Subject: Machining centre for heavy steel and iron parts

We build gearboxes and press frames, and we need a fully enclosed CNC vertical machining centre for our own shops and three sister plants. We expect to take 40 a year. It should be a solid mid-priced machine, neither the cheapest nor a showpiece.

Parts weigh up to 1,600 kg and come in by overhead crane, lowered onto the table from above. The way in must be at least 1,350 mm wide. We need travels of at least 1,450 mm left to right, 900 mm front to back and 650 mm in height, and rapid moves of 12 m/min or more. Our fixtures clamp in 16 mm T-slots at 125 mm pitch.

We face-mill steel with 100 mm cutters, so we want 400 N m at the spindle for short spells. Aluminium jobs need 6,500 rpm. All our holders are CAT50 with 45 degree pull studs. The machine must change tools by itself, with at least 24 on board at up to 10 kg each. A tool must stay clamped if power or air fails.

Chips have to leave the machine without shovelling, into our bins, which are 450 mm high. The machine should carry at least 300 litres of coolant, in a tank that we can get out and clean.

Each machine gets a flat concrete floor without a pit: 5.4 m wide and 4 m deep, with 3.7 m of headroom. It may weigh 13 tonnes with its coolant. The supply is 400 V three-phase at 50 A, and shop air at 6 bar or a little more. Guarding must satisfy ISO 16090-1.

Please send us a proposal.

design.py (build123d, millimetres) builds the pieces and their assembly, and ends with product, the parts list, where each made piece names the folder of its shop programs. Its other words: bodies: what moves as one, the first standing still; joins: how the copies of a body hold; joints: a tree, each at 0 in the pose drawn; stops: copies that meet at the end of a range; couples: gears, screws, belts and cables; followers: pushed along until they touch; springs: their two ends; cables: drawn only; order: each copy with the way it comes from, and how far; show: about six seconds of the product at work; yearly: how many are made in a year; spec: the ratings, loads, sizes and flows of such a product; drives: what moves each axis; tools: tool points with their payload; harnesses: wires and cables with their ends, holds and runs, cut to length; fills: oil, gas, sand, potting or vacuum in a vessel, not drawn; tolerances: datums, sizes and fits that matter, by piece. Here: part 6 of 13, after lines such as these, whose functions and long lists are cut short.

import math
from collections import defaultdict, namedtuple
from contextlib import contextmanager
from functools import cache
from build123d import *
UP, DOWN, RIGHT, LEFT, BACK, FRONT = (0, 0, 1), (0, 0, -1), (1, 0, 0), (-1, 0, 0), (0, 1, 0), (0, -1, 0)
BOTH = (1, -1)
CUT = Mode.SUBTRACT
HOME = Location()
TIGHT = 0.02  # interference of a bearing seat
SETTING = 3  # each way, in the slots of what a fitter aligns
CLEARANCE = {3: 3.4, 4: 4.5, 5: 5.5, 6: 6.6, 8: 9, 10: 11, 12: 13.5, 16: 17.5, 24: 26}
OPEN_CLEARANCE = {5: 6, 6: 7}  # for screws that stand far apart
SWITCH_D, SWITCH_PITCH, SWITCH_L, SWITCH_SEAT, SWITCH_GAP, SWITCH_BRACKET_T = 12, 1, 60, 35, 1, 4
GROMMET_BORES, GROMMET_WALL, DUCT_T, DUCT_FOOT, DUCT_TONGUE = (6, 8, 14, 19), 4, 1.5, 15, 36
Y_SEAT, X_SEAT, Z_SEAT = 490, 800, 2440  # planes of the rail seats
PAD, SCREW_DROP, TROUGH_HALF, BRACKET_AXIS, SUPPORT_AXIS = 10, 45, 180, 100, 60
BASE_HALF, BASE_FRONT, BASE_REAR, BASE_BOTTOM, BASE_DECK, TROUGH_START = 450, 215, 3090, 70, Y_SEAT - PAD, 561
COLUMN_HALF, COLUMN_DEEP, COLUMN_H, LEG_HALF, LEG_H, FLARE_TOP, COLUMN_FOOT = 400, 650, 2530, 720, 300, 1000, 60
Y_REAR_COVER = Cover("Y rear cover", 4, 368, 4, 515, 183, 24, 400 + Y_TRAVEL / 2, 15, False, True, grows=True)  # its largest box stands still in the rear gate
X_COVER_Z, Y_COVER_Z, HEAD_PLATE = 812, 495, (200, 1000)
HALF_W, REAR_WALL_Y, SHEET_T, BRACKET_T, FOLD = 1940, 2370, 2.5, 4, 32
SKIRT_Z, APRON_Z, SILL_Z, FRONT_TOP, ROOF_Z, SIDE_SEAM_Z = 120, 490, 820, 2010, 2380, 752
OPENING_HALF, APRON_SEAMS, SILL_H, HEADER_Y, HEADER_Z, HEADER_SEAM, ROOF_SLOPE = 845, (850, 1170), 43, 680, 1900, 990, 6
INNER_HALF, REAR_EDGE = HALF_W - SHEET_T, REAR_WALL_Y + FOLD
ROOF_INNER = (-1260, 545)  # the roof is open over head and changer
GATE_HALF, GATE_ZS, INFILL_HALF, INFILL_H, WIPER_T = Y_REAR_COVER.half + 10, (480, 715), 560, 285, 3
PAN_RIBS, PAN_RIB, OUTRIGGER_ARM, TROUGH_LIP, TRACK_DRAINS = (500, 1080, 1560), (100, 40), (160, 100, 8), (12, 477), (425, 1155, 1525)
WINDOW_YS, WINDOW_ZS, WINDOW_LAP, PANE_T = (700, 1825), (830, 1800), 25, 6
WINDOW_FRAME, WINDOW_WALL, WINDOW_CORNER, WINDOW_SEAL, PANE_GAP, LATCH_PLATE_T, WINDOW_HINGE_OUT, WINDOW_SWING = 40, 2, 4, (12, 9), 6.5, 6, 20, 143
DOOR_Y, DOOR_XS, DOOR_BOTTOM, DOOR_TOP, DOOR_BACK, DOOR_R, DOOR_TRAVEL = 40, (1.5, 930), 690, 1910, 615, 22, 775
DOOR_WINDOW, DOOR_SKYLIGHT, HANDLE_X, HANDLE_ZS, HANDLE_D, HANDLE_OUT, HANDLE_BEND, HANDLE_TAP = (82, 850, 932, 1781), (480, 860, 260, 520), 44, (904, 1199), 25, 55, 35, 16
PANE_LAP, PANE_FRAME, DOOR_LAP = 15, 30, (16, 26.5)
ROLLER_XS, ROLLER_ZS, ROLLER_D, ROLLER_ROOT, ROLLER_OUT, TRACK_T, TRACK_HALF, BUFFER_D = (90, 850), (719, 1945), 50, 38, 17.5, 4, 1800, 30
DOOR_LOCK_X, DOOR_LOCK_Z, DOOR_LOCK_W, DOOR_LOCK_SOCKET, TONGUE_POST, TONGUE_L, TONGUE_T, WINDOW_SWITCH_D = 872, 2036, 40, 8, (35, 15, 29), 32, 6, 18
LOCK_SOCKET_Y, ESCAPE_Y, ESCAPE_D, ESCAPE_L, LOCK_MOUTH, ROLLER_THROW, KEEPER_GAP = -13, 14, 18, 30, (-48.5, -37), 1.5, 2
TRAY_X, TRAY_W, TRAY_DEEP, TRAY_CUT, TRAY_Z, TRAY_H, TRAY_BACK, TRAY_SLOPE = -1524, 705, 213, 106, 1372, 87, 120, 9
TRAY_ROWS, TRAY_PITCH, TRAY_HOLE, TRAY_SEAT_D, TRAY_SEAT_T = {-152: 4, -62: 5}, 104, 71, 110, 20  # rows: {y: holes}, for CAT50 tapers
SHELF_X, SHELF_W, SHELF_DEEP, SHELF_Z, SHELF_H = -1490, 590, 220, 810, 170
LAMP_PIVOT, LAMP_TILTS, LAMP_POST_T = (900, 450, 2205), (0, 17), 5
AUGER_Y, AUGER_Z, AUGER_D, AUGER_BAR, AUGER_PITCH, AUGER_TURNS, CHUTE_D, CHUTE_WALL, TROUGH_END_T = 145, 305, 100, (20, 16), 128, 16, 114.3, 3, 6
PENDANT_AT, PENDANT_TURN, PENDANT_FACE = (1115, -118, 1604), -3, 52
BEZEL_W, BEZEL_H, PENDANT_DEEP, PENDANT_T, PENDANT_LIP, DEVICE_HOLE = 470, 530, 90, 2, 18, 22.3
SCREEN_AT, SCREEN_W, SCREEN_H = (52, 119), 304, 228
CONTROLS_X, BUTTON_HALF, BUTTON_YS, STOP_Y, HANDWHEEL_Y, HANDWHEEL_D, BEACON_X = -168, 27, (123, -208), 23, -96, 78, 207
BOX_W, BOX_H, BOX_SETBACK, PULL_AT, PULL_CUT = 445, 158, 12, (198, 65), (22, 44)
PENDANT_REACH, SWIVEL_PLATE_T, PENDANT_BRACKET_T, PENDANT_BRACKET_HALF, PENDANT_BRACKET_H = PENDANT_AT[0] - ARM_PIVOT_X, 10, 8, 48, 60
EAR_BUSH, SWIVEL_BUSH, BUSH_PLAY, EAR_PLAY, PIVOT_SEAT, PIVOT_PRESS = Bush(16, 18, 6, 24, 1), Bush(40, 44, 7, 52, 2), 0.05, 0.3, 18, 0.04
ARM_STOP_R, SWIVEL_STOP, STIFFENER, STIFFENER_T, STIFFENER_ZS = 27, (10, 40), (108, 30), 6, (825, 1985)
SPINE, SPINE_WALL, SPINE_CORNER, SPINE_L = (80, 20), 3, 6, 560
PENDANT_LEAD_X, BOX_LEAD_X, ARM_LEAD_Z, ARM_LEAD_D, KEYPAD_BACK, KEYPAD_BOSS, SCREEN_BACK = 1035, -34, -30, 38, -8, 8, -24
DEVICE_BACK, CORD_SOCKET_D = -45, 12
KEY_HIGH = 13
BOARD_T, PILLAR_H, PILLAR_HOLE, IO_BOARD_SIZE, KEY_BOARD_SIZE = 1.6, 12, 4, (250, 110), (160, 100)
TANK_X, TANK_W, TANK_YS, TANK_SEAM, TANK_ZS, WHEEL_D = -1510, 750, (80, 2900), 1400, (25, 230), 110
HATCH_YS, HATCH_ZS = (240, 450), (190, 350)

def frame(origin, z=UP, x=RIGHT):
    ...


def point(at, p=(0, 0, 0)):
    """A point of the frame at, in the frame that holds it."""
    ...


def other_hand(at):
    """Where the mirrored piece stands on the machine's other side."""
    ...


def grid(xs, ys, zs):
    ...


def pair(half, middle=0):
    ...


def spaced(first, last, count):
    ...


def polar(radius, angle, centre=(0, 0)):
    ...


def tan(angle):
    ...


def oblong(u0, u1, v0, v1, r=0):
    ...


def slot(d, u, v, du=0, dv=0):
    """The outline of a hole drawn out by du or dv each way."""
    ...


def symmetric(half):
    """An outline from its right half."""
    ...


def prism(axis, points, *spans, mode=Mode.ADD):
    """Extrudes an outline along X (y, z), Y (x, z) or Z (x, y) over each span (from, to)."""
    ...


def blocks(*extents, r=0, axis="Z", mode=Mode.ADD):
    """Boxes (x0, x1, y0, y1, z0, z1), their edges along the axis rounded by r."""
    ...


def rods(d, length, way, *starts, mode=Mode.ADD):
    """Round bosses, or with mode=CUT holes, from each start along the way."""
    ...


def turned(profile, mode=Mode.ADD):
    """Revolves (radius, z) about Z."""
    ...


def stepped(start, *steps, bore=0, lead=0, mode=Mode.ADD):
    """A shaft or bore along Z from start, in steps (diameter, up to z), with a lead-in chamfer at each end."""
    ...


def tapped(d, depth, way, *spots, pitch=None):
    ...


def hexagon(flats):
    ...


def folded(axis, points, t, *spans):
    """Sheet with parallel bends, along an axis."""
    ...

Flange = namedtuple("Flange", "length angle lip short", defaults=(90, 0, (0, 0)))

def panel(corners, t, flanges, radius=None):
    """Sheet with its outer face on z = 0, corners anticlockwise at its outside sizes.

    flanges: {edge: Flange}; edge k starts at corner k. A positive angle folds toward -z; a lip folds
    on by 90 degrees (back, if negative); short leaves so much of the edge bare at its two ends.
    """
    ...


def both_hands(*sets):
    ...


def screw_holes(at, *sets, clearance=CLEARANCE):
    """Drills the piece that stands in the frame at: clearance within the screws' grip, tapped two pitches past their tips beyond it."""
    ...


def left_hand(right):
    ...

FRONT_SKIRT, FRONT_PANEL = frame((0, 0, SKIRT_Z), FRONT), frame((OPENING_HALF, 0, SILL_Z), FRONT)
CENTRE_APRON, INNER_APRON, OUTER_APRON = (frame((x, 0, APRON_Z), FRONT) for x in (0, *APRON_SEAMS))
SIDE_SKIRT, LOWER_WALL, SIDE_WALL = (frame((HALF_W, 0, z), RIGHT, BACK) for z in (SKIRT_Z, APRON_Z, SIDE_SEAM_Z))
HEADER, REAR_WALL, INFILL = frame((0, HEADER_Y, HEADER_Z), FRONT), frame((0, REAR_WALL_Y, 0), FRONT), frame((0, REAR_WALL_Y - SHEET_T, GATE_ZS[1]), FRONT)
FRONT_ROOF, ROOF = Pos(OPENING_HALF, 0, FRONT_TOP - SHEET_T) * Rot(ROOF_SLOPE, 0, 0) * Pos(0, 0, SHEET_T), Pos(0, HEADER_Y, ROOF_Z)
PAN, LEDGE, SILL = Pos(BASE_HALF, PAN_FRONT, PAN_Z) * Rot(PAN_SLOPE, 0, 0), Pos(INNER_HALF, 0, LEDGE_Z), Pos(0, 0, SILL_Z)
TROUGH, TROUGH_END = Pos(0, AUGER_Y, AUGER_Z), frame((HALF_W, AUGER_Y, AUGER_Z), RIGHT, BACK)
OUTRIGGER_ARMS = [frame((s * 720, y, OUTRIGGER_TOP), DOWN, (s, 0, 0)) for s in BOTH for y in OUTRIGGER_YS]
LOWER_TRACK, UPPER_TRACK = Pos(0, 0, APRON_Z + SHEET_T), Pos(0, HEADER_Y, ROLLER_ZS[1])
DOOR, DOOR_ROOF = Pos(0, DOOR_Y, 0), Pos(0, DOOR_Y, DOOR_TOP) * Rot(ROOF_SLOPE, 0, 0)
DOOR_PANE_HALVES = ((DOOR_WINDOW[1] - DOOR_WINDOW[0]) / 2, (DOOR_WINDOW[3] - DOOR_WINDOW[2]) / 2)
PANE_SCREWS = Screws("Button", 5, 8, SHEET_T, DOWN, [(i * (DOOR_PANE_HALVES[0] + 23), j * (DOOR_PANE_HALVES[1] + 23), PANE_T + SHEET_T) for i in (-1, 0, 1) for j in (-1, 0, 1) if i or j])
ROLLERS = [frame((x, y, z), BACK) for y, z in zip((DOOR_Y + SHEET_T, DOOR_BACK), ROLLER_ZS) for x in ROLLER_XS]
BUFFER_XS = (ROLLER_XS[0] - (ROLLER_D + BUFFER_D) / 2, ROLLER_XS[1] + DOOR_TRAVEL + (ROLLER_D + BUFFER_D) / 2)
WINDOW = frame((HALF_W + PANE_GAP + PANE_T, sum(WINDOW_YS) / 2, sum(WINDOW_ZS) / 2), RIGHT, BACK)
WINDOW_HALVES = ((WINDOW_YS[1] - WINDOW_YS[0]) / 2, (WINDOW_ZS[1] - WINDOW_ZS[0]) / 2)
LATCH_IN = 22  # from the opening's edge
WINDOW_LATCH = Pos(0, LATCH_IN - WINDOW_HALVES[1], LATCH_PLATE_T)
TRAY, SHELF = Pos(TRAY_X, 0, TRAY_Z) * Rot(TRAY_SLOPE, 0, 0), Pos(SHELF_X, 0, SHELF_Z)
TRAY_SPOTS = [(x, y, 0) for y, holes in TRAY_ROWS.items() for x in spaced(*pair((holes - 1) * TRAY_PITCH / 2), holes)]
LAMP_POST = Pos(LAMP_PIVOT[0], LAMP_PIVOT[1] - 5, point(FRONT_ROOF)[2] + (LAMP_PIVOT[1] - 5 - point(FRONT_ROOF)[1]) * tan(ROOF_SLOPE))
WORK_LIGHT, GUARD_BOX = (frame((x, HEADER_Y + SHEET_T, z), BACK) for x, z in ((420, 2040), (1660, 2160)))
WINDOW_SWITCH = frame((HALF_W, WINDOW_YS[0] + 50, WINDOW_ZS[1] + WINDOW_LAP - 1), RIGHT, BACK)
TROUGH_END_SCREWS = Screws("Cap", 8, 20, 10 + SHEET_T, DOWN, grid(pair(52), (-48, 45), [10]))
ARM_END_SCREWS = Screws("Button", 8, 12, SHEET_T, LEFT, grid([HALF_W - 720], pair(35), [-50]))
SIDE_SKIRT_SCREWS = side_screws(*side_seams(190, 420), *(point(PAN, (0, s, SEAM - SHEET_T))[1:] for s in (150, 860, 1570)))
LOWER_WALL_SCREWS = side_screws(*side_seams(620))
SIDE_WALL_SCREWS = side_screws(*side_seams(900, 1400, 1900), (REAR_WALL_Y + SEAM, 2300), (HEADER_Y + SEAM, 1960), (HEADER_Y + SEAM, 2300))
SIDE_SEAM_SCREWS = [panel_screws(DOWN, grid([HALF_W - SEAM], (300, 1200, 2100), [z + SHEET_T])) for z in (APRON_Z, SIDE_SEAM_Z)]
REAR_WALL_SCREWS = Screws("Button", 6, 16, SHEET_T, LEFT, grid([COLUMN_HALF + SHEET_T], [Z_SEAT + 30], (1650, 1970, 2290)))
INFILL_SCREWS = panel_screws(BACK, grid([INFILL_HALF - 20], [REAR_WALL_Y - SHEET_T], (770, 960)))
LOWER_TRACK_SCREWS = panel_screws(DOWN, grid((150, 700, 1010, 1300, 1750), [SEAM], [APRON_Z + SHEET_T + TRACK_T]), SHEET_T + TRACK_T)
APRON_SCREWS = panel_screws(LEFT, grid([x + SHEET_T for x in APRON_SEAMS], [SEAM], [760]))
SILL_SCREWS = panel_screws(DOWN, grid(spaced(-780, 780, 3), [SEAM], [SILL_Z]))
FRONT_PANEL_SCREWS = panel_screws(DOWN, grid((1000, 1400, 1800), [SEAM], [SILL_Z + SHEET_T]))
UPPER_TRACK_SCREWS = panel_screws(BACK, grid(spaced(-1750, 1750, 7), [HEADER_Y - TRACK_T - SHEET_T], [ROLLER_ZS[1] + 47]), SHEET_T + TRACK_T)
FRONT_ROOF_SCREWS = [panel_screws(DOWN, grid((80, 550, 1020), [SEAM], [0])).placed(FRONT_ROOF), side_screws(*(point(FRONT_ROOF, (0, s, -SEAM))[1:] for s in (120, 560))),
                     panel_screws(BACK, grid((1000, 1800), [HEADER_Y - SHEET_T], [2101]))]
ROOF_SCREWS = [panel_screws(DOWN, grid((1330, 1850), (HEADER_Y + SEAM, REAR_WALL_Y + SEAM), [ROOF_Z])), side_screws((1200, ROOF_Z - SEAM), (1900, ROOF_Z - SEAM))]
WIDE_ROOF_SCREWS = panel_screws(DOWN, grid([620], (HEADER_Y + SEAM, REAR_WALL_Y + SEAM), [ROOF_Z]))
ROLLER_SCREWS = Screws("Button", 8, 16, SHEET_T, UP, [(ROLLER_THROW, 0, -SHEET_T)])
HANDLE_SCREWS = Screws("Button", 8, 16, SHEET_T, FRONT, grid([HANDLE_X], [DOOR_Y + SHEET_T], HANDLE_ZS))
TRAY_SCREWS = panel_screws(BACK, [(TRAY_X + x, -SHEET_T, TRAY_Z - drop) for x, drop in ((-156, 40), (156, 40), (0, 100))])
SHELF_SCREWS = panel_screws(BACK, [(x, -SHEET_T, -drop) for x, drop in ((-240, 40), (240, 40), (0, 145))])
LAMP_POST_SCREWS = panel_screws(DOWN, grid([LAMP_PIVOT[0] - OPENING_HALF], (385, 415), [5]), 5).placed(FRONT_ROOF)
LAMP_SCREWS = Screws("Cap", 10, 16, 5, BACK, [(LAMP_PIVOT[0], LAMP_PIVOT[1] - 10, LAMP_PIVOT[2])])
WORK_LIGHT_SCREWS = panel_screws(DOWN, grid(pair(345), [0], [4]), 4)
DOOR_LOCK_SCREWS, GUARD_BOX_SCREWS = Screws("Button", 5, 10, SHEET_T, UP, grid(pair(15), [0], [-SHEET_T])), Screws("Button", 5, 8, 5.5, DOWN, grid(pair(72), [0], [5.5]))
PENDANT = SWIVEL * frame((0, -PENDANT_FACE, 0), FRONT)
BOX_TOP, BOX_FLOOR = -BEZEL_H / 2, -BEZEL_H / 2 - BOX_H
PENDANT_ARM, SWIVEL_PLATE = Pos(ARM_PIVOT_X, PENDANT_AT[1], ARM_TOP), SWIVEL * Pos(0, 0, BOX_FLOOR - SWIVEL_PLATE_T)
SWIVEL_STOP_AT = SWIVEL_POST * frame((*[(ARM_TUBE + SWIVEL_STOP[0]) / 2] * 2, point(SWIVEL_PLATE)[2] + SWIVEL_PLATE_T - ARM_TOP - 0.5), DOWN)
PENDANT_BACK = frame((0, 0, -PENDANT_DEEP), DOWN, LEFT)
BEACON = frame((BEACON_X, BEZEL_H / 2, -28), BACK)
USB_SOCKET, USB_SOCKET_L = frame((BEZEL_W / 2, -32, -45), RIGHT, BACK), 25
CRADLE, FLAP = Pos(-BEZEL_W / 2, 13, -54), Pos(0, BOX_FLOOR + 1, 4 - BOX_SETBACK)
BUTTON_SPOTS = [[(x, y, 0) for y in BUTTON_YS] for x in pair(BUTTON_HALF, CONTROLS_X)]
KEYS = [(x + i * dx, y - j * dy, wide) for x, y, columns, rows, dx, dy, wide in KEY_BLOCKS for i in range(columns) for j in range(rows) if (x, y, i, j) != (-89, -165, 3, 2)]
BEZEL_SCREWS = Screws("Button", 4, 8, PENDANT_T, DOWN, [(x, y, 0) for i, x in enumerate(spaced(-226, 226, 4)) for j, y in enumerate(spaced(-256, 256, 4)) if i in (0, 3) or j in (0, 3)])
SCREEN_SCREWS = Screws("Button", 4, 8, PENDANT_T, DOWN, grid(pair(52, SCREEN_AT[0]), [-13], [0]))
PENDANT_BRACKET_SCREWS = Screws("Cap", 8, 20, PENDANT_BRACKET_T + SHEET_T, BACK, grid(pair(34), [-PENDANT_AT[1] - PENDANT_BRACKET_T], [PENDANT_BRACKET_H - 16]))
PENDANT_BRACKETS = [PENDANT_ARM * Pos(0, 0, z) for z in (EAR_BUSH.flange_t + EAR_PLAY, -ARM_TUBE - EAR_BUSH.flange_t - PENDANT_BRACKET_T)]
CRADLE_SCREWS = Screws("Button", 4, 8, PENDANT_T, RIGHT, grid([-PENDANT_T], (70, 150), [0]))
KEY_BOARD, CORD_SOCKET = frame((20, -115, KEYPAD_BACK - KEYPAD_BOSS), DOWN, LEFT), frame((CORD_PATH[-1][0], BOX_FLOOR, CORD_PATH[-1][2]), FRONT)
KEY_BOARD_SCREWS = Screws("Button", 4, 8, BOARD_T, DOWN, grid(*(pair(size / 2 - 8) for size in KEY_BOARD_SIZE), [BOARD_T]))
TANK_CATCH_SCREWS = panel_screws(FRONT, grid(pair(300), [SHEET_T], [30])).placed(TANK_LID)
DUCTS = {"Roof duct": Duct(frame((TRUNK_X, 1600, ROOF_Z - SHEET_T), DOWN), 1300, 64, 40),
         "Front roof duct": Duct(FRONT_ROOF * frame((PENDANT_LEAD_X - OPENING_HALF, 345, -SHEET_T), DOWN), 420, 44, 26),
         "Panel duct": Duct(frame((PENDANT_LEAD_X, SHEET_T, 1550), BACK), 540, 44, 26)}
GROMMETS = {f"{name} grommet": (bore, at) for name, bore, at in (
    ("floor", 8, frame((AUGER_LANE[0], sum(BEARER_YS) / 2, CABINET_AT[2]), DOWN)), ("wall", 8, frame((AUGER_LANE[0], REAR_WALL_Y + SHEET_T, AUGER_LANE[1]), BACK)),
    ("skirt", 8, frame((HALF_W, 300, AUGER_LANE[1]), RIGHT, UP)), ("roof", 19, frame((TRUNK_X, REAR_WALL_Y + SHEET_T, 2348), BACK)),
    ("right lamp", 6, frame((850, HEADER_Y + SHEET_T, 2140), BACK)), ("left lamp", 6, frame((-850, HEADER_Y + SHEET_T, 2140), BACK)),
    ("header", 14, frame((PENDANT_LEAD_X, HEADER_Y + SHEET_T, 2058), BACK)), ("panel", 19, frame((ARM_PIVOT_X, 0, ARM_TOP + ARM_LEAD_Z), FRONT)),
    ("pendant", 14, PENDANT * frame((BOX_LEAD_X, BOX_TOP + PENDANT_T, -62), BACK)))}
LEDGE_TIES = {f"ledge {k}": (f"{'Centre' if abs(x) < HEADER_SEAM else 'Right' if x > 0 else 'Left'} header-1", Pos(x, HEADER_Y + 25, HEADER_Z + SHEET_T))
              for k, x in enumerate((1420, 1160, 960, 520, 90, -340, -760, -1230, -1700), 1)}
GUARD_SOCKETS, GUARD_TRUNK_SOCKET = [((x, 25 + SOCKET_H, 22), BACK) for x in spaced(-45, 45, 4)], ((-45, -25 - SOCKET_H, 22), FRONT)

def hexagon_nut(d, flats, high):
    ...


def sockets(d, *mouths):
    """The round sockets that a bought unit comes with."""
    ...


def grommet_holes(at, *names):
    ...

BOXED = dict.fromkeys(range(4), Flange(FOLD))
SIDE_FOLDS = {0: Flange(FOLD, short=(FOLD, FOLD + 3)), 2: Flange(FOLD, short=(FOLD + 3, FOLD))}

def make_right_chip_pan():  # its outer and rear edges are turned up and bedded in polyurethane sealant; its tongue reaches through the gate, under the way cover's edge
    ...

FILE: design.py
@cache
def make_right_front_skirt():
    with BuildPart() as skirt:
        panel(oblong(0.5, INNER_HALF, 0, APRON_Z - SKIRT_Z), SHEET_T, BOXED)
        screw_holes(FRONT_SKIRT, SIDE_SKIRT_SCREWS, LOWER_TRACK_SCREWS)
    return skirt.part


@cache
def side_skirt():
    with BuildPart() as skirt:
        panel(oblong(5, REAR_EDGE, 0, APRON_Z - SKIRT_Z), SHEET_T, SIDE_FOLDS)
        rods(AUGER_D + 8, SHEET_T, DOWN, (AUGER_Y, AUGER_Z - SKIRT_Z, 0), mode=CUT)
        screw_holes(SIDE_SKIRT, SIDE_SKIRT_SCREWS, SIDE_SEAM_SCREWS[0], TROUGH_END_SCREWS.placed(TROUGH_END), *(ARM_END_SCREWS.placed(at) for at in OUTRIGGER_ARMS[:2]))
    return skirt.part


def make_right_side_skirt():
    with BuildPart() as skirt:
        add(side_skirt())
        grommet_holes(SIDE_SKIRT, "skirt")
    return skirt.part


def make_centre_apron():
    with BuildPart() as apron:
        panel(oblong(*pair(APRON_SEAMS[0]), 0, SILL_Z - SHEET_T - APRON_Z), SHEET_T, BOXED)
        screw_holes(CENTRE_APRON, SILL_SCREWS, *both_hands(LOWER_TRACK_SCREWS, APRON_SCREWS))
    return apron.part


@cache
def make_right_inner_apron():
    with BuildPart() as apron:
        panel(oblong(0, APRON_SEAMS[1] - APRON_SEAMS[0], 0, SILL_Z - APRON_Z), SHEET_T, BOXED)
        screw_holes(INNER_APRON, LOWER_TRACK_SCREWS, APRON_SCREWS, FRONT_PANEL_SCREWS)
    return apron.part


@cache
def make_right_outer_apron():
    with BuildPart() as apron:
        panel(oblong(0, INNER_HALF - APRON_SEAMS[1], 0, SILL_Z - APRON_Z), SHEET_T, BOXED)
        screw_holes(OUTER_APRON, LOWER_TRACK_SCREWS, APRON_SCREWS, FRONT_PANEL_SCREWS, LOWER_WALL_SCREWS)
    return apron.part


def make_door_sill():
    with BuildPart() as sill:
        folded("X", [(-SHEET_T, -SILL_H), (-SHEET_T, 0), (FOLD, 0)], SHEET_T, pair(OPENING_HALF - 1))
        screw_holes(SILL, SILL_SCREWS)
    return sill.part


def front_panel(hand, *fittings):
    with BuildPart() as front:
        panel(oblong(0, INNER_HALF - OPENING_HALF, 0, FRONT_TOP - SHEET_T - SILL_Z), SHEET_T, {**BOXED, 2: Flange(FOLD, 90 - ROOF_SLOPE)})
        screw_holes(FRONT_PANEL, FRONT_PANEL_SCREWS, SIDE_WALL_SCREWS, FRONT_ROOF_SCREWS[0], *(s if hand > 0 else s.left() for s in fittings))
    return front.part if hand > 0 else left_hand(front.part)


def make_right_front_panel():
    with BuildPart() as front:
        add(front_panel(1, *(PENDANT_BRACKET_SCREWS.placed(at) for at in PENDANT_BRACKETS)))
        grommet_holes(FRONT_PANEL, "panel")  # behind the pendant's arm
    return front.part


def make_left_front_panel():
    return front_panel(-1, TRAY_SCREWS)


@cache
def make_right_front_roof():
    length = (HEADER_Y - SHEET_T - point(FRONT_ROOF)[1]) / math.cos(math.radians(ROOF_SLOPE))
    with BuildPart() as roof:
        panel(oblong(0, INNER_HALF - OPENING_HALF, 5, length), SHEET_T, {1: Flange(FOLD, short=(FOLD, 8)), 2: Flange(FOLD, ROOF_SLOPE - 90, short=(5, 0)), 3: Flange(90, short=(75, FOLD - 3))})
        screw_holes(FRONT_ROOF, *FRONT_ROOF_SCREWS, LAMP_POST_SCREWS)
    return roof.part


def header_length(xs, *folds):  # three lengths are butt-welded and ground flush
    with BuildPart() as header:
        panel(oblong(*xs, 0, ROOF_Z - SHEET_T - HEADER_Z), SHEET_T, dict.fromkeys(folds, Flange(FOLD)))
        rods(11, SHEET_T, DOWN, *((s * x, ROLLER_ZS[1] - HEADER_Z, 0) for s in BOTH for x in BUFFER_XS), mode=CUT)
        with Locations(*grid(pair(DOOR_LOCK_X), [DOOR_LOCK_Z - HEADER_Z], [0])):  # each lock is set to its tongue's height
            for d, x, y in ((14, 0, LOCK_SOCKET_Y), (ESCAPE_D + 2, 0, ESCAPE_Y), *((CLEARANCE[DOOR_LOCK_SCREWS.d], *p[:2]) for p in DOOR_LOCK_SCREWS.spots)):
                prism("Z", slot(d, x, y, dv=SETTING), (-SHEET_T, 0), mode=CUT)
        blocks(*((*pair(5, point(at)[0]), 0, SHEET_T, -19, -15) for _, at in LEDGE_TIES.values()), r=1, axis="Y", mode=CUT)  # cables are tied on the lower fold
        grommet_holes(HEADER, "right lamp", "left lamp", "header")
        screw_holes(HEADER, UPPER_TRACK_SCREWS, WIDE_ROOF_SCREWS, WORK_LIGHT_SCREWS.placed(WORK_LIGHT), GUARD_BOX_SCREWS.placed(GUARD_BOX),
                    *both_hands(SIDE_WALL_SCREWS, FRONT_ROOF_SCREWS[2], ROOF_SCREWS[0]))
    return header.part


def make_centre_header():
    return header_length(pair(HEADER_SEAM), 0, 2)


def make_right_header():
    return header_length((HEADER_SEAM, INNER_HALF), 0, 1, 2)


def make_left_header():
    return header_length((-INNER_HALF, -HEADER_SEAM), 0, 2, 3)


@cache
def make_right_lower_wall():
    with BuildPart() as wall:
        panel(oblong(5, REAR_EDGE, 0, SIDE_SEAM_Z - APRON_Z), SHEET_T, SIDE_FOLDS)
        screw_holes(LOWER_WALL, LOWER_WALL_SCREWS, *SIDE_SEAM_SCREWS, clearance=OPEN_CLEARANCE)
    return wall.part


@cache
def make_right_drip_ledge():  # seam-welded to its wall, so that nothing runs down behind it
    with BuildPart() as ledge:
        folded("Y", [(0, 30), (0, 0), (-40, -30), (-40, -48)], SHEET_T, (80, REAR_WALL_Y - 3))
    return ledge.part


@cache
def make_right_side_wall():
    low, high = FRONT_TOP - SIDE_SEAM_Z, ROOF_Z - SIDE_SEAM_Z
    with BuildPart() as wall:
        panel([(5, 0), (REAR_EDGE, 0), (REAR_EDGE, high), (HEADER_Y, high), (HEADER_Y, low + HEADER_Y * tan(ROOF_SLOPE)), (5, low)], SHEET_T, {0: SIDE_FOLDS[0]})
        blocks((*WINDOW_YS, *(z - SIDE_SEAM_Z for z in WINDOW_ZS), -SHEET_T, 0), r=10, mode=CUT)
        rods(WINDOW_SWITCH_D, SHEET_T, DOWN, point(SIDE_WALL.inverse() * WINDOW_SWITCH), mode=CUT)
        screw_holes(SIDE_WALL, SIDE_WALL_SCREWS, SIDE_SEAM_SCREWS[1], FRONT_ROOF_SCREWS[1], ROOF_SCREWS[1], clearance=OPEN_CLEARANCE)
    return wall.part


def rear_wall():  # its inner fold laps the column's side and, where the column flares, meets its face
    top, (sill, lintel) = ROOF_Z - SHEET_T, GATE_ZS
    panel([(BASE_HALF + 3, SKIRT_Z), (INNER_HALF, SKIRT_Z), (INNER_HALF, top), (COLUMN_HALF, top), (COLUMN_HALF, lintel), (GATE_HALF, lintel), (GATE_HALF, sill), (BASE_HALF + 3, sill)],
          SHEET_T, {1: Flange(FOLD), 2: Flange(FOLD), 3: Flange(120)})
    blocks((COLUMN_HALF, COLUMN_HALF + SHEET_T, lintel, 1595, -120, REAR_WALL_Y - Z_SEAT - PAD + 0.5), mode=CUT)
    screw_holes(REAR_WALL, REAR_WALL_SCREWS, INFILL_SCREWS, SIDE_SKIRT_SCREWS, LOWER_WALL_SCREWS, SIDE_WALL_SCREWS, ROOF_SCREWS[0])


def make_right_rear_wall():
    with BuildPart() as wall:
        rear_wall()
        screw_holes(REAR_WALL, WIDE_ROOF_SCREWS)
        grommet_holes(REAR_WALL, "wall", "roof")
    return wall.part


def make_left_rear_wall():
    with BuildPart() as wall:
        rear_wall()
        mirror(about=Plane.YZ, mode=Mode.REPLACE)
        blocks((*pair(TANK_W / 2 + 8, TANK_X), 0, TANK_ZS[1] + 8, -SHEET_T, 0), r=8, mode=CUT)  # the tank rolls out here
        screw_holes(REAR_WALL, TANK_CATCH_SCREWS)
    return wall.part


def make_rear_infill():  # frames the gate; its shelf, sealed to the column under the Z cover, sheds forward
    column = REAR_WALL_Y - SHEET_T - Z_SEAT - PAD + SHEET_T
    with BuildPart() as infill:
        prism("Z", symmetric([(GATE_HALF, 0, 5), (GATE_HALF, -180, 5), (INFILL_HALF, -180, 5), (INFILL_HALF, INFILL_H - 8, 5)]), (-SHEET_T, 0))
        folded("X", [(0, 0), (INFILL_H, 0), (INFILL_H + 22, column), (INFILL_H + 44, column)], SHEET_T, pair(COLUMN_HALF - 0.5))
        screw_holes(INFILL, *both_hands(INFILL_SCREWS))
    return infill.part


def make_gate_wiper():  # seals the gate round the cover's fixed box
    cover, foot = Y_REAR_COVER, Y_COVER_Z - GATE_ZS[1]
    eave = foot + cover.side
    with BuildPart() as wiper:
        prism("Z", symmetric([(0, eave + cover.rise), (cover.half, eave), (cover.half, foot + 7), (INFILL_HALF - 5, foot + 7), (INFILL_HALF - 5, 30)]), (0, WIPER_T))
    return wiper.part


def high_roof(inner):
    panel(oblong(inner, INNER_HALF, 5, REAR_EDGE - HEADER_Y), SHEET_T, {1: SIDE_FOLDS[0], 3: SIDE_FOLDS[2]})
    screw_holes(ROOF, *ROOF_SCREWS, WIDE_ROOF_SCREWS)


def make_right_roof():
    with BuildPart() as roof:
        high_roof(ROOF_INNER[1])
    return roof.part


def make_left_roof():
    with BuildPart() as roof:
        high_roof(-ROOF_INNER[0])
        mirror(about=Plane.YZ, mode=Mode.REPLACE)
    return roof.part


def make_lower_track():  # the rollers ride on its upright edge; coolant and chips leave through its heel into the trough
    web, top = DOOR_Y + SHEET_T + ROLLER_OUT + TRACK_T / 2, ROLLER_ZS[0] - ROLLER_ROOT / 2 - APRON_Z - SHEET_T
    with BuildPart() as track:
        folded("X", [(web, top), (web, 0), (7, 0)], TRACK_T, pair(TRACK_HALF))
        blocks(*((*pair(8, s * x), 0, FOLD + 4, 0, TRACK_T) for s in BOTH for x in APRON_SEAMS), r=2, mode=CUT)
        blocks(*((*pair(110, x), FOLD + 4, web, 0, 50) for x in (0, *TRACK_DRAINS, *(-x for x in TRACK_DRAINS))), mode=CUT)
        screw_holes(LOWER_TRACK, *both_hands(LOWER_TRACK_SCREWS))
    return track.part


def make_upper_track():
    web = DOOR_BACK + ROLLER_OUT - TRACK_T / 2 - HEADER_Y
    with BuildPart() as track:
        folded("X", [(0, 60), (0, -45), (web, -45), (web, -ROLLER_ROOT / 2)], TRACK_T, pair(TRACK_HALF))
        rods(8, TRACK_T, FRONT, *((s * x, 0, 0) for s in BOTH for x in BUFFER_XS), mode=CUT)
        screw_holes(UPPER_TRACK, UPPER_TRACK_SCREWS)
    return track.part


def make_door_keeper():  # keeps the rollers on the upper track; it is set over them in its slots
    under = ROLLER_D / 2 + KEEPER_GAP
    with BuildPart() as keeper:
        folded("X", [(-TRACK_T, 60), (-TRACK_T, under), (DOOR_BACK + 4 - HEADER_Y, under)], SHEET_T, pair(TRACK_HALF))
        for x, _, z in UPPER_TRACK_SCREWS.spots:
            prism("Y", slot(CLEARANCE[UPPER_TRACK_SCREWS.d], x, z - ROLLER_ZS[1], dv=SETTING), (-TRACK_T - SHEET_T, 0), mode=CUT)
    return keeper.part


def door_leaf(lap=()):
    deep, (inner, outer) = DOOR_BACK - DOOR_Y, DOOR_XS
    with BuildPart() as door:
        folded("X", [(0, DOOR_BOTTOM), (0, DOOR_TOP, DOOR_R), (deep, DOOR_TOP + deep * tan(ROOF_SLOPE)), (deep, ROLLER_ZS[1] - 25)], SHEET_T, DOOR_XS)
        blocks((inner, inner + 8, 0, SHEET_T, 757, 1878), (outer - 8, outer, 0, SHEET_T, 757, 1878), mode=CUT)  # reliefs of the edge folds
        folded("Z", [(inner + 10, 0), (inner, 0), *(lap or [(inner, 25)])], SHEET_T, (760, 1875))
        folded("Z", [(outer, 25), (outer, 0), (outer - 10, 0)], SHEET_T, (760, 1875))
        blocks((*DOOR_WINDOW[:2], 0, SHEET_T, *DOOR_WINDOW[2:]), r=18, axis="Y", mode=CUT)
        with Locations(DOOR.inverse() * DOOR_ROOF):  # lets the floodlight in
            blocks((*DOOR_SKYLIGHT, -5, 1), r=18, mode=CUT)
        screw_holes(DOOR, HANDLE_SCREWS, *(ROLLER_SCREWS.placed(at) for at in ROLLERS))
    return door.part


def about_window(margin, thick, r, mode=Mode.ADD):
    blocks((*pair(DOOR_PANE_HALVES[0] + margin), *pair(DOOR_PANE_HALVES[1] + margin), 0, thick), r=r, mode=mode)


def make_door_pane():
    with BuildPart() as pane:
        about_window(PANE_LAP, PANE_T, 10)
    return pane.part


def make_pane_frame():
    with BuildPart() as rim:
        about_window(PANE_FRAME, PANE_T, 6)
        about_window(PANE_LAP + 0.2, PANE_T, 10, CUT)
        screw_holes(HOME, PANE_SCREWS)
    return rim.part


def make_pane_retainer():
    with BuildPart() as retainer:
        about_window(PANE_FRAME, SHEET_T, 6)
        about_window(0, SHEET_T, 18, CUT)
        screw_holes(Pos(0, 0, PANE_T), PANE_SCREWS)
    return retainer.part


def make_skylight():
    with BuildPart() as pane:
        blocks((*pair((DOOR_SKYLIGHT[1] - DOOR_SKYLIGHT[0]) / 2 + 20), *pair((DOOR_SKYLIGHT[3] - DOOR_SKYLIGHT[2]) / 2 + 20), 0, PANE_T), r=10)
    return pane.part

def make_door_handle():
    half = (HANDLE_ZS[1] - HANDLE_ZS[0]) / 2
    with BuildPart() as handle:
        with BuildLine(Plane.YZ):
            FilletPolyline((0, -half), (-HANDLE_OUT, -half), (-HANDLE_OUT, half), (0, half), radius=HANDLE_BEND)
        with BuildSketch(Plane((0, 0, -half), z_dir=FRONT)):
            Circle(HANDLE_D / 2)
        sweep()
        tapped(8, HANDLE_TAP, FRONT, (0, 0, -half), (0, 0, half))
    return handle.part


def make_door_roller():  # a spanner on its eccentric axle lifts or lowers that corner of the door
    with BuildPart() as roller:
        stepped(ROLLER_OUT - 12, (ROLLER_D, ROLLER_OUT - 2.3), (ROLLER_ROOT, ROLLER_OUT + 2.3), (ROLLER_D, ROLLER_OUT + 12), lead=1)
        prism("Z", hexagon(19), (0, ROLLER_OUT - 12))
        rods(8, ROLLER_OUT + 12, UP, (ROLLER_THROW, 0, 0), mode=CUT)
    return roller.part


def make_door_buffer():
    with BuildPart() as buffer:
        stepped(-10, (8, 0), (BUFFER_D, 40), lead=1)
    return buffer.part


def window_tube(half):  # a side of the welded frame, mitred, from its inner face
    end = half + WINDOW_FRAME
    with BuildPart() as tube:
        blocks((*pair(end), 0, WINDOW_FRAME, 0, WINDOW_FRAME), r=WINDOW_CORNER, axis="X")
        blocks((*pair(end), WINDOW_WALL, WINDOW_FRAME - WINDOW_WALL, WINDOW_WALL, WINDOW_FRAME - WINDOW_WALL), r=WINDOW_CORNER - WINDOW_WALL, axis="X", mode=CUT)
        prism("Z", symmetric([(half, 0), (end, WINDOW_FRAME)]), (0, WINDOW_FRAME), mode=Mode.INTERSECT)
    return tube.part


def make_window_rail():
    return window_tube(WINDOW_HALVES[0])


def make_window_stile():
    return window_tube(WINDOW_HALVES[1])


def make_latch_plate():  # takes the latch's pull into the frame
    with BuildPart() as plate:
        prism("Z", symmetric([(45, -LATCH_IN), (45, 6 - LATCH_IN, 3), (20, LATCH_IN, 10)]), (-LATCH_PLATE_T, 0))
        rods(22.5, LATCH_PLATE_T, DOWN, (0, 0, 0), mode=CUT)
    return plate.part


def make_window_seal():  # flush with the opening, so that what runs down the pane falls back inside; drawn free, the pane squeezes it to 6.5
    wide, thick = WINDOW_SEAL
    with BuildPart() as seal:
        for margin, mode in ((wide, Mode.ADD), (0, CUT)):
            blocks((*pair(WINDOW_HALVES[0] + margin), *pair(WINDOW_HALVES[1] + margin), 0, thick), r=10 + margin, mode=mode)
    return seal.part


def make_window_pane():  # notched for the switch, on either side of the machine
    (wide, high), notch = (half + WINDOW_LAP for half in WINDOW_HALVES), WINDOW_SWITCH_D / 2 + 2
    x, y, _ = point(WINDOW.inverse() * WINDOW_SWITCH)
    near, far = pair(notch + 2, abs(x))
    with BuildPart() as pane:
        prism("Z", symmetric([(wide, -high, 10), (wide, high, 10), (far + 20, high, 10), (far, y - notch, 10), (near, y - notch, 10), (near - 20, high, 10)]), (-PANE_T, 0))
        rods(22.5, LATCH_PLATE_T + PANE_T, DOWN, point(WINDOW_LATCH), mode=CUT)
    return pane.part


def hinge_half(d, length, pin):
    """Half of a weld-on barrel hinge, its welding edge toward +x: the pin half lies under z = 0."""
    with BuildPart() as half:
        zs = (-length / 2, 0) if pin else (0, length / 2)
        stepped(zs[0], (d - 1, zs[1]), lead=1)
        blocks((0, d / 2, -2, 2, zs[0] + 1, zs[1] - 1))
        if pin:
            stepped(0, (d / 2, 0.3 * length))
        else:
            stepped(0, (d / 2 + 0.1, 0.3 * length + 1), mode=CUT)
    return half.part


def leaf_hinge_half(out):
    """The pin half, its axis so far out from the face that its leaf is welded on."""
    with BuildPart() as half:
        add(hinge_half(16, 100, True))
        blocks((0, out, -3, 3, -49, -1), (out - 3, out, -16, 16, -49, -1))
    return half.part


def make_hinge_pin_half():
    return leaf_hinge_half(8)


def make_window_hinge_pin_half():
    return leaf_hinge_half(WINDOW_HINGE_OUT)


def make_hinge_socket_half():
    return hinge_half(16, 100, False)


make_window_hinge_socket_half = make_hinge_socket_half


def make_latch_housing():
    with BuildPart() as housing:
        stepped(-18, (22, 0), (30, 4), bore=12.1, lead=1)
    return housing.part


def make_latch_nut():
    return hexagon_nut(22, 27, 5)


def make_latch_barrel():
    with BuildPart() as barrel:
        stepped(-18.2, (12, 4), (24, 11))
        blocks((-4, 4, -4, 4, -22.2, -18))
        blocks((-4, 4, -4, 4, 5, 11), mode=CUT)  # for the key
    return barrel.part


def latch_tongue(grip, crank, lag):
    """Cranked to bear so far behind the housing's flange; its back follows the crank with a lag."""
    with BuildPart() as tongue:
        prism("X", [(10, -18.2), (crank, -18.2), (crank - 6, -grip), (-42, -grip), (-42, -grip - 4), (crank - 6 - lag, -grip - 4), (crank - lag, -22.2), (10, -22.2)], pair(9))
        for side in BOTH:  # ramps draw the door onto its gasket
            prism("Y", [(side * 2.5, -grip), (side * 9, -grip), (side * 9, -grip - 2.8)], (-42, -20), mode=CUT)
        blocks((-4, 4, -4, 4, -23, -18), mode=CUT)
    return tongue.part


def make_latch_tongue():
    return latch_tongue(9.1, -18, 2)


def make_window_latch_tongue():
    return latch_tongue(LATCH_PLATE_T + PANE_T + PANE_GAP + SHEET_T + 0.3, -13, -2)


def make_tool_tray():  # its top leans the tools toward the operator
    cheek_l = math.hypot(TRAY_CUT, TRAY_DEEP)
    with BuildPart() as tray:
        panel(symmetric([(TRAY_W / 2 - TRAY_CUT, -TRAY_DEEP), (TRAY_W / 2, 0)]), SHEET_T,
              {**dict.fromkeys((0, 2), Flange(TRAY_BACK)), 1: Flange(TRAY_BACK, 90 + TRAY_SLOPE, short=(80, 80)), 3: Flange(TRAY_H)})
        for side in BOTH:  # the cheeks clear the wall, and their lower edges lie level
            trim = [(2, 0), (24, TRAY_BACK - 2), (cheek_l, TRAY_H), (cheek_l, TRAY_BACK), (2, TRAY_BACK)]
            with Locations(frame((side * TRAY_W / 2, 0, 0), (side * TRAY_DEEP, -TRAY_CUT, 0), (-side * TRAY_CUT, -TRAY_DEEP, 0))):
                prism("Z", [(u, side * v) for u, v in trim], (-SHEET_T - 0.5, 0.5), mode=CUT)
        rods(TRAY_HOLE, SHEET_T, DOWN, *TRAY_SPOTS, mode=CUT)
        screw_holes(TRAY, TRAY_SCREWS)
    return tray.part


def make_tray_seat():  # keeps the holders' ground tapers off the steel
    rows = [[p[:2] for p in TRAY_SPOTS if p[1] == y] for y in TRAY_ROWS]
    with BuildPart() as seat:
        with BuildSketch() as collars:
            Polygon(rows[0][0], rows[0][-1], rows[1][-1], rows[1][0], align=None)
            with Locations(*TRAY_SPOTS):
                Circle(TRAY_SEAT_D / 2)
            fillet([v for v in collars.vertices() if sum(math.dist(tuple(v), p) < TRAY_SEAT_D / 2 + 0.1 for p in TRAY_SPOTS) > 1], 8)
            with Locations(*TRAY_SPOTS):
                Circle(TRAY_HOLE / 2, mode=CUT)
        extrude(amount=TRAY_SEAT_T)
    return seat.part


def make_work_shelf():
    with BuildPart() as shelf:
        panel(oblong(*pair(SHELF_W / 2), -SHELF_DEEP, 0), SHEET_T, {**dict.fromkeys(range(4), Flange(SHELF_H)), 0: Flange(25)})
        prism("X", [(5 - SHELF_DEEP, -25), (-15, -SHELF_H), (5 - SHELF_DEEP, -SHELF_H)], pair(SHELF_W), mode=CUT)
        screw_holes(HOME, SHELF_SCREWS)
    return shelf.part


def make_lamp_post():
    high = LAMP_PIVOT[2] - point(LAMP_POST)[2]
    with BuildPart() as post:
        folded("X", [(0, high + 20), (0, 0), polar(-80, ROOF_SLOPE)], LAMP_POST_T, pair(25))
        screw_holes(LAMP_POST, LAMP_POST_SCREWS, LAMP_SCREWS)
    return post.part


def make_floodlight():
    with BuildPart() as lamp:
        blocks((-215, -30, -50, 50, -12, 8), r=8)  # short, to keep the crane's way clear
        for z, size in ((8, (155, 90)), (60, (90, 70))):
            with BuildSketch(Plane.XY.offset(z)):
                with Locations((-132, 0)):
                    Rectangle(*size)
        loft()
        blocks((-35, 15, -5, 5, -12, 12), r=6, axis="Y")
        rods(10, 10, BACK, (0, -5, 0), mode=CUT)
    return lamp.part


def make_floodlight_box():
    with BuildPart() as box:
        blocks((-175, -100, -30, 30, 60, 100), r=6, axis="X")
        blocks(*((*pair(4, x), -45, 45, 90, 100) for x in spaced(-155, -120, 3)), mode=CUT)
    return box.part


def make_work_light():
    with BuildPart() as light:
        blocks((-360, 360, -20, 20, 0, 4), (-300, -260, -20, 20, 0, 30), (260, 300, -20, 20, 0, 30))
        rods(70, 650, RIGHT, (-325, 0, 47))
        screw_holes(HOME, WORK_LIGHT_SCREWS)
    return light.part


def cable_duct(duct):  # a hat section with a tongue for a cable tie at each end
    half = duct.wide / 2
    with BuildPart() as hat:
        folded("Y", [(-half - DUCT_FOOT, DUCT_T), (-half, DUCT_T), (-half, duct.deep), (half, duct.deep), (half, DUCT_T), (half + DUCT_FOOT, DUCT_T)], DUCT_T, pair(duct.length / 2))
        blocks((-7, 7, *pair(duct.length / 2 + DUCT_TONGUE), duct.deep - DUCT_T, duct.deep), r=4)
    return hat.part


def make_roof_duct():
    return cable_duct(DUCTS["Roof duct"])


def make_front_roof_duct():
    return cable_duct(DUCTS["Front roof duct"])


def make_panel_duct():
    return cable_duct(DUCTS["Panel duct"])


def make_door_lock():  # its head reaches down over the door's track; a spring bolts the tongue in; current, the button inside or a key outside frees it
    half, (low, high) = DOOR_LOCK_W / 2, LOCK_MOUTH
    with BuildPart() as lock:
        prism("X", [(-27, 0), (27, 0), (27, 115, 6), (-57, 115, 4), (-57, 68, 4), (-27, 68, 4)], pair(half))
        prism("Z", symmetric([(half - 5, low), (half, low - 2), (half, high + 2), (half - 5, high)]), (79, 108), mode=CUT)  # funnelled mouth
        rods(12, DOOR_LOCK_SOCKET, DOWN, (0, LOCK_SOCKET_Y, 0))  # M12 socket, IEC 61076-2-101
        rods(ESCAPE_D, ESCAPE_L, DOWN, (0, ESCAPE_Y, 0))  # escape release, through the header into the work space
        for side in BOTH:  # key release
            with Locations(frame((side * half, 0, 40), (side, 0, 0), BACK)):
                stepped(-6, (14, 0), mode=CUT)
                prism("Z", [polar(4.5, angle) for angle in (0, 120, 240)], (-6, -1))
        screw_holes(HOME, DOOR_LOCK_SCREWS)
    return lock.part


def make_lock_tongue():
    wide, thick, high = TONGUE_POST
    with BuildPart() as tongue:
        prism("Y", [(-wide / 2, 0), (wide / 2, 0), (wide / 2, high, 8), (-wide / 2 - TONGUE_L, high, 1.5), (-wide / 2 - TONGUE_L, high - TONGUE_T, 1.5), (-wide / 2, high - TONGUE_T)], pair(thick / 2))
        rods(7, TONGUE_T, DOWN, (10 - wide / 2 - TONGUE_L, 0, high), mode=CUT)  # for the lock's bolt, or the padlock of someone who works inside
    return tongue.part


def make_window_switch():  # it stands 2 from the window's frame, and senses it up to 8
    with BuildPart() as switch:
        stepped(-SWITCH_L, (12, -45), (WINDOW_SWITCH_D, PANE_GAP + PANE_T - 2), lead=0.5)
        prism("Z", hexagon(24), (-SHEET_T - 4, -SHEET_T))
    return switch.part


def make_guard_box():
    with BuildPart() as box:
        blocks((-80, 80, -12, 12, 0, GUARD_BOX_SCREWS.grip), (-62, 62, -25, 25, 0, 36), r=5)
        sockets(12, *GUARD_SOCKETS, GUARD_TRUNK_SOCKET)
        screw_holes(HOME, GUARD_BOX_SCREWS)
    return box.part


def make_pan_rib():  # welded under a pan, so that it bears a setter
    half, deep = PAN_RIB[0] / 2, PAN_RIB[1]
    with BuildPart() as rib:
        folded("X", [(half, 0), (half, -deep), (-half, -deep), (-half, 0)], SHEET_T, pair((INNER_HALF - BASE_HALF) / 2 - 2 * SHEET_T))
    return rib.part


def make_left_chip_pan():
    return left_hand(make_right_chip_pan())


def make_left_front_skirt():
    return left_hand(make_right_front_skirt())


def make_left_side_skirt():
    with BuildPart() as skirt:
        add(side_skirt())
        blocks((*HATCH_YS, *(z - SKIRT_Z for z in HATCH_ZS), -SHEET_T, 0), r=15, mode=CUT)  # for the chip basket
    return left_hand(skirt.part)


def make_left_inner_apron():
    return left_hand(make_right_inner_apron())


def make_left_outer_apron():
    with BuildPart() as apron:
        add(left_hand(make_right_outer_apron()))
        screw_holes(other_hand(OUTER_APRON), SHELF_SCREWS.placed(SHELF))
    return apron.part


def make_left_front_roof():
    return left_hand(make_right_front_roof())


def make_left_lower_wall():
    return left_hand(make_right_lower_wall())


def make_left_drip_ledge():
    return left_hand(make_right_drip_ledge())


def make_left_side_wall():
    return left_hand(make_right_side_wall())


def make_right_door():  # its inner edge laps behind the other door's
    return door_leaf([(DOOR_XS[0], DOOR_LAP[1]), (-DOOR_LAP[0], DOOR_LAP[1])])


def make_left_door():
    return left_hand(door_leaf())


# ---------------------------------------------------------------- Pendant

def key_caps(play, z0, z1, mode=Mode.ADD):
    blocks(*((*pair(wide / 2 + play, x), *pair(KEY_HIGH / 2 + play, y), z0, z1) for x, y, wide in KEYS), r=3 + play, mode=mode)


def make_pendant_case():
    with BuildPart() as case:
        panel(oblong(*pair(BEZEL_W / 2), *pair(BEZEL_H / 2)), PENDANT_T, {k: Flange(PENDANT_DEEP - PENDANT_T, lip=PENDANT_LIP * (k % 2)) for k in range(4)})
        with Locations(*(PENDANT_BACK.inverse() * at for at in (BEACON, USB_SOCKET))):
            rods(DEVICE_HOLE, 5, DOWN, (0, 0, 1), mode=CUT)
        grommet_holes(PENDANT * PENDANT_BACK, "pendant")
        screw_holes(PENDANT_BACK, BEZEL_SCREWS, CRADLE_SCREWS.placed(CRADLE))
    return case.part


def make_pendant_lip():  # spot-welded inside the case's top and bottom
    with BuildPart() as lip:
        wall = BEZEL_H / 2 - PENDANT_T
        folded("X", [(wall - PENDANT_LIP + PENDANT_T, -PENDANT_T), (wall, -PENDANT_T), (wall, -PENDANT_T - PENDANT_LIP)], PENDANT_T, pair(150))
        screw_holes(HOME, BEZEL_SCREWS)
    return lip.part


def make_pendant_bezel():
    with BuildPart() as bezel:
        blocks((*pair(BEZEL_W / 2), *pair(BEZEL_H / 2), -PENDANT_T, 0), r=4)
        blocks((*pair(SCREEN_W / 2 + 3, SCREEN_AT[0]), *pair(SCREEN_H / 2 + 3, SCREEN_AT[1]), -PENDANT_T, 0), r=3, mode=CUT)
        rods(DEVICE_HOLE, PENDANT_T, DOWN, *BUTTON_SPOTS[0], *BUTTON_SPOTS[1], (CONTROLS_X, STOP_Y, 0), (CONTROLS_X, HANDWHEEL_Y, 0), mode=CUT)  # 22 devices, IEC 60947-5-1
        screw_holes(HOME, BEZEL_SCREWS, SCREEN_SCREWS)
        key_caps(0.4, -PENDANT_T, 0, CUT)
    return bezel.part


def make_keypad():
    with BuildPart() as keypad:
        blocks((-108, 213, -240, -23, KEYPAD_BACK, -PENDANT_T), r=4)
        key_caps(0, -PENDANT_T, 2.5)
        rods(9, KEYPAD_BOSS, UP, *(point(KEY_BOARD, (x, y, 0)) for x, y, _ in KEY_BOARD_SCREWS.spots))
        screw_holes(HOME, KEY_BOARD_SCREWS.placed(KEY_BOARD))
    return keypad.part


def circuit_board(size, hole, spots):
    with BuildPart() as board:
        with BuildSketch():
            Rectangle(*size)
            with Locations(*(p[:2] for p in spots)):
                Circle(hole / 2, mode=CUT)
        extrude(amount=BOARD_T)
    return board.part


def make_keypad_board():
    return circuit_board(KEY_BOARD_SIZE, 4.3, KEY_BOARD_SCREWS.spots)


def make_cord_socket():
    with BuildPart() as socket:
        stepped(-14, (CORD_SOCKET_D, 0), lead=0.5)
        prism("Z", hexagon(15), (0, 3))
    return socket.part


def make_usb_socket():  # USB type A
    with BuildPart() as socket:
        turned([(0, -USB_SOCKET_L), (10, -USB_SOCKET_L), (10, -10), (11.5, -PENDANT_T), (11, -PENDANT_T), (11, 0), (14, 0), (14, 3, 1), (0, 3)])
        blocks((*pair(6.25), *pair(2.56), -6, 3), mode=CUT)
        blocks((*pair(5.55), 0.3, 2.1, -6, 2.5))
    return socket.part


def make_screen_housing():
    with BuildPart() as housing:
        blocks((*pair(SCREEN_W / 2 + 10, SCREEN_AT[0]), -20, SCREEN_AT[1] + SCREEN_H / 2 + 11, SCREEN_BACK, -PENDANT_T), (*pair(90, SCREEN_AT[0]), 40, 180, SCREEN_BACK - 20, SCREEN_BACK), r=3)
        screw_holes(HOME, SCREEN_SCREWS)
    return housing.part


def make_screen_glass():
    with BuildPart() as glass:
        blocks((*pair(SCREEN_W / 2, SCREEN_AT[0]), *pair(SCREEN_H / 2, SCREEN_AT[1]), -PENDANT_T, -0.5))
    return glass.part


def device_body(across, high):
    """The fixed part of a device for a 22.3 hole: collar, threaded barrel, and the bore in which its head works."""
    with BuildPart() as body:
        stepped(DEVICE_BACK, (20, -14), (22, 0), (across, high), lead=0.8)
        stepped(-25, (10.1, high), mode=CUT)
    return body.part


def make_device_nut():
    with BuildPart() as nut:
        stepped(0, (29, 6), bore=22, lead=0.5)
    return nut.part


def make_button_body():
    with BuildPart() as body:
        add(device_body(30, 10))
        stepped(2, (23.2, 10), mode=CUT)
    return body.part


def make_green_button():
    with BuildPart() as cap:
        stepped(-20, (10, 6), (23, 10.5), lead=0.8)
    return cap.part


make_red_button = make_green_button


def make_stop_body():
    with BuildPart() as body:
        add(device_body(29.5, 11))
        stepped(0, (60, 1), bore=24)
    return body.part


def make_stop_head():
    with BuildPart() as head:
        turned([(0, -19), (5, -19), (5, 16), (13, 16), (13, 22), (20, 24), (20, 35, 5), (0, 38)])
    return head.part


def make_handwheel_body():
    with BuildPart() as body:
        add(device_body(HANDWHEEL_D, 4))
        blocks((-0.5, 0.5, HANDWHEEL_D / 2 - 3, HANDWHEEL_D / 2, 3, 4), mode=CUT)  # the mark that the ticks are read against
    return body.part


def make_handwheel_dial():
    with BuildPart() as dial:
        turned([(0, -20), (5, -20), (5, 4.2), (HANDWHEEL_D / 2 - 2, 4.2), (HANDWHEEL_D / 2 - 2, 11), (27, 11), (26, 28, 2), (0, 28)])
        rods(11, 16, UP, (*polar(17, 130), 27))
        with PolarLocations(HANDWHEEL_D / 2 - 2, 100):  # the ticks
            blocks((-4, 1, -0.25, 0.25, 10.6, 12), mode=CUT)
    return dial.part


def make_beacon_base():
    with BuildPart() as base:
        stepped(-14, (22, 0), (50, 38), lead=1)
    return base.part


def make_beacon_lens():
    with BuildPart() as lens:
        turned([(0, 38), (25, 38), (25, 97, 10), (0, 97)])
    return lens.part


def make_storage_box():
    with BuildPart() as box:
        panel(oblong(*pair(BOX_W / 2), BOX_FLOOR, BOX_TOP), PENDANT_T, dict.fromkeys(range(4), Flange(PENDANT_DEEP - BOX_SETBACK)))
        rods(SWIVEL_BUSH.flange + 3, 5, BACK, (0, BOX_FLOOR - 1, PENDANT_FACE - PENDANT_DEEP), mode=CUT)
        rods(CORD_SOCKET_D, 5, BACK, point(PENDANT_BACK.inverse() * CORD_SOCKET), mode=CUT)
        rods(28, 5, FRONT, point((PENDANT * PENDANT_BACK).inverse() * GROMMETS["pendant grommet"][1]), mode=CUT)
    return box.part


def make_storage_flap():  # from its hinge line
    with BuildPart() as flap:
        blocks((*pair(BOX_W / 2), 4, BOX_H - 4, -1, 1), r=3)
        blocks((-48, 48, BOX_H - 28, BOX_H - 16, -1, 1), r=6, mode=CUT)  # finger pull
        blocks((*pair(PULL_CUT[0] / 2, PULL_AT[0]), *pair(PULL_CUT[1] / 2, PULL_AT[1]), -1, 1), mode=CUT)
    return flap.part


def make_flap_grip():
    x, y = (size / 2 for size in PULL_CUT)
    with BuildPart() as grip:
        blocks((*pair(x + 3), *pair(y + 3), 0, 3), (*pair(x - 0.15), *pair(y - 0.15), -12, 0), r=2)
        blocks((*pair(x - 1.6), *pair(y - 1.6), -10.5, 3), r=1, mode=CUT)
        for side in BOTH:  # catches behind the flap
            prism("Y", [(side * (x + out), z) for out, z in ((-1, -2), (0.6, -2), (-1, -10))], pair(8))
    return grip.part


def make_flap_hinge_pin_half():
    return hinge_half(8, 40, True)


def make_flap_hinge_socket_half():
    return hinge_half(8, 40, False)


def make_flap_magnet():
    with BuildPart() as magnet:
        blocks((-12, 0, -20, 20, -20, 0), r=1)
    return magnet.part


def make_swivel_plate():
    with BuildPart() as plate:
        prism("Z", symmetric([(65, -33, 10), (65, 33, 10), (SPINE[0] / 2 + 2, PENDANT_DEEP - PENDANT_FACE + SPINE[1], 5)]), (0, SWIVEL_PLATE_T))
        rods(SWIVEL_BUSH.across - TIGHT, SWIVEL_PLATE_T, UP, (0, 0, 0), mode=CUT)
        rods(SWIVEL_STOP[0] - TIGHT, SWIVEL_PLATE_T, UP, (*point(SWIVEL_PLATE.inverse() * SWIVEL_STOP_AT)[:2], 0), mode=CUT)
    return plate.part
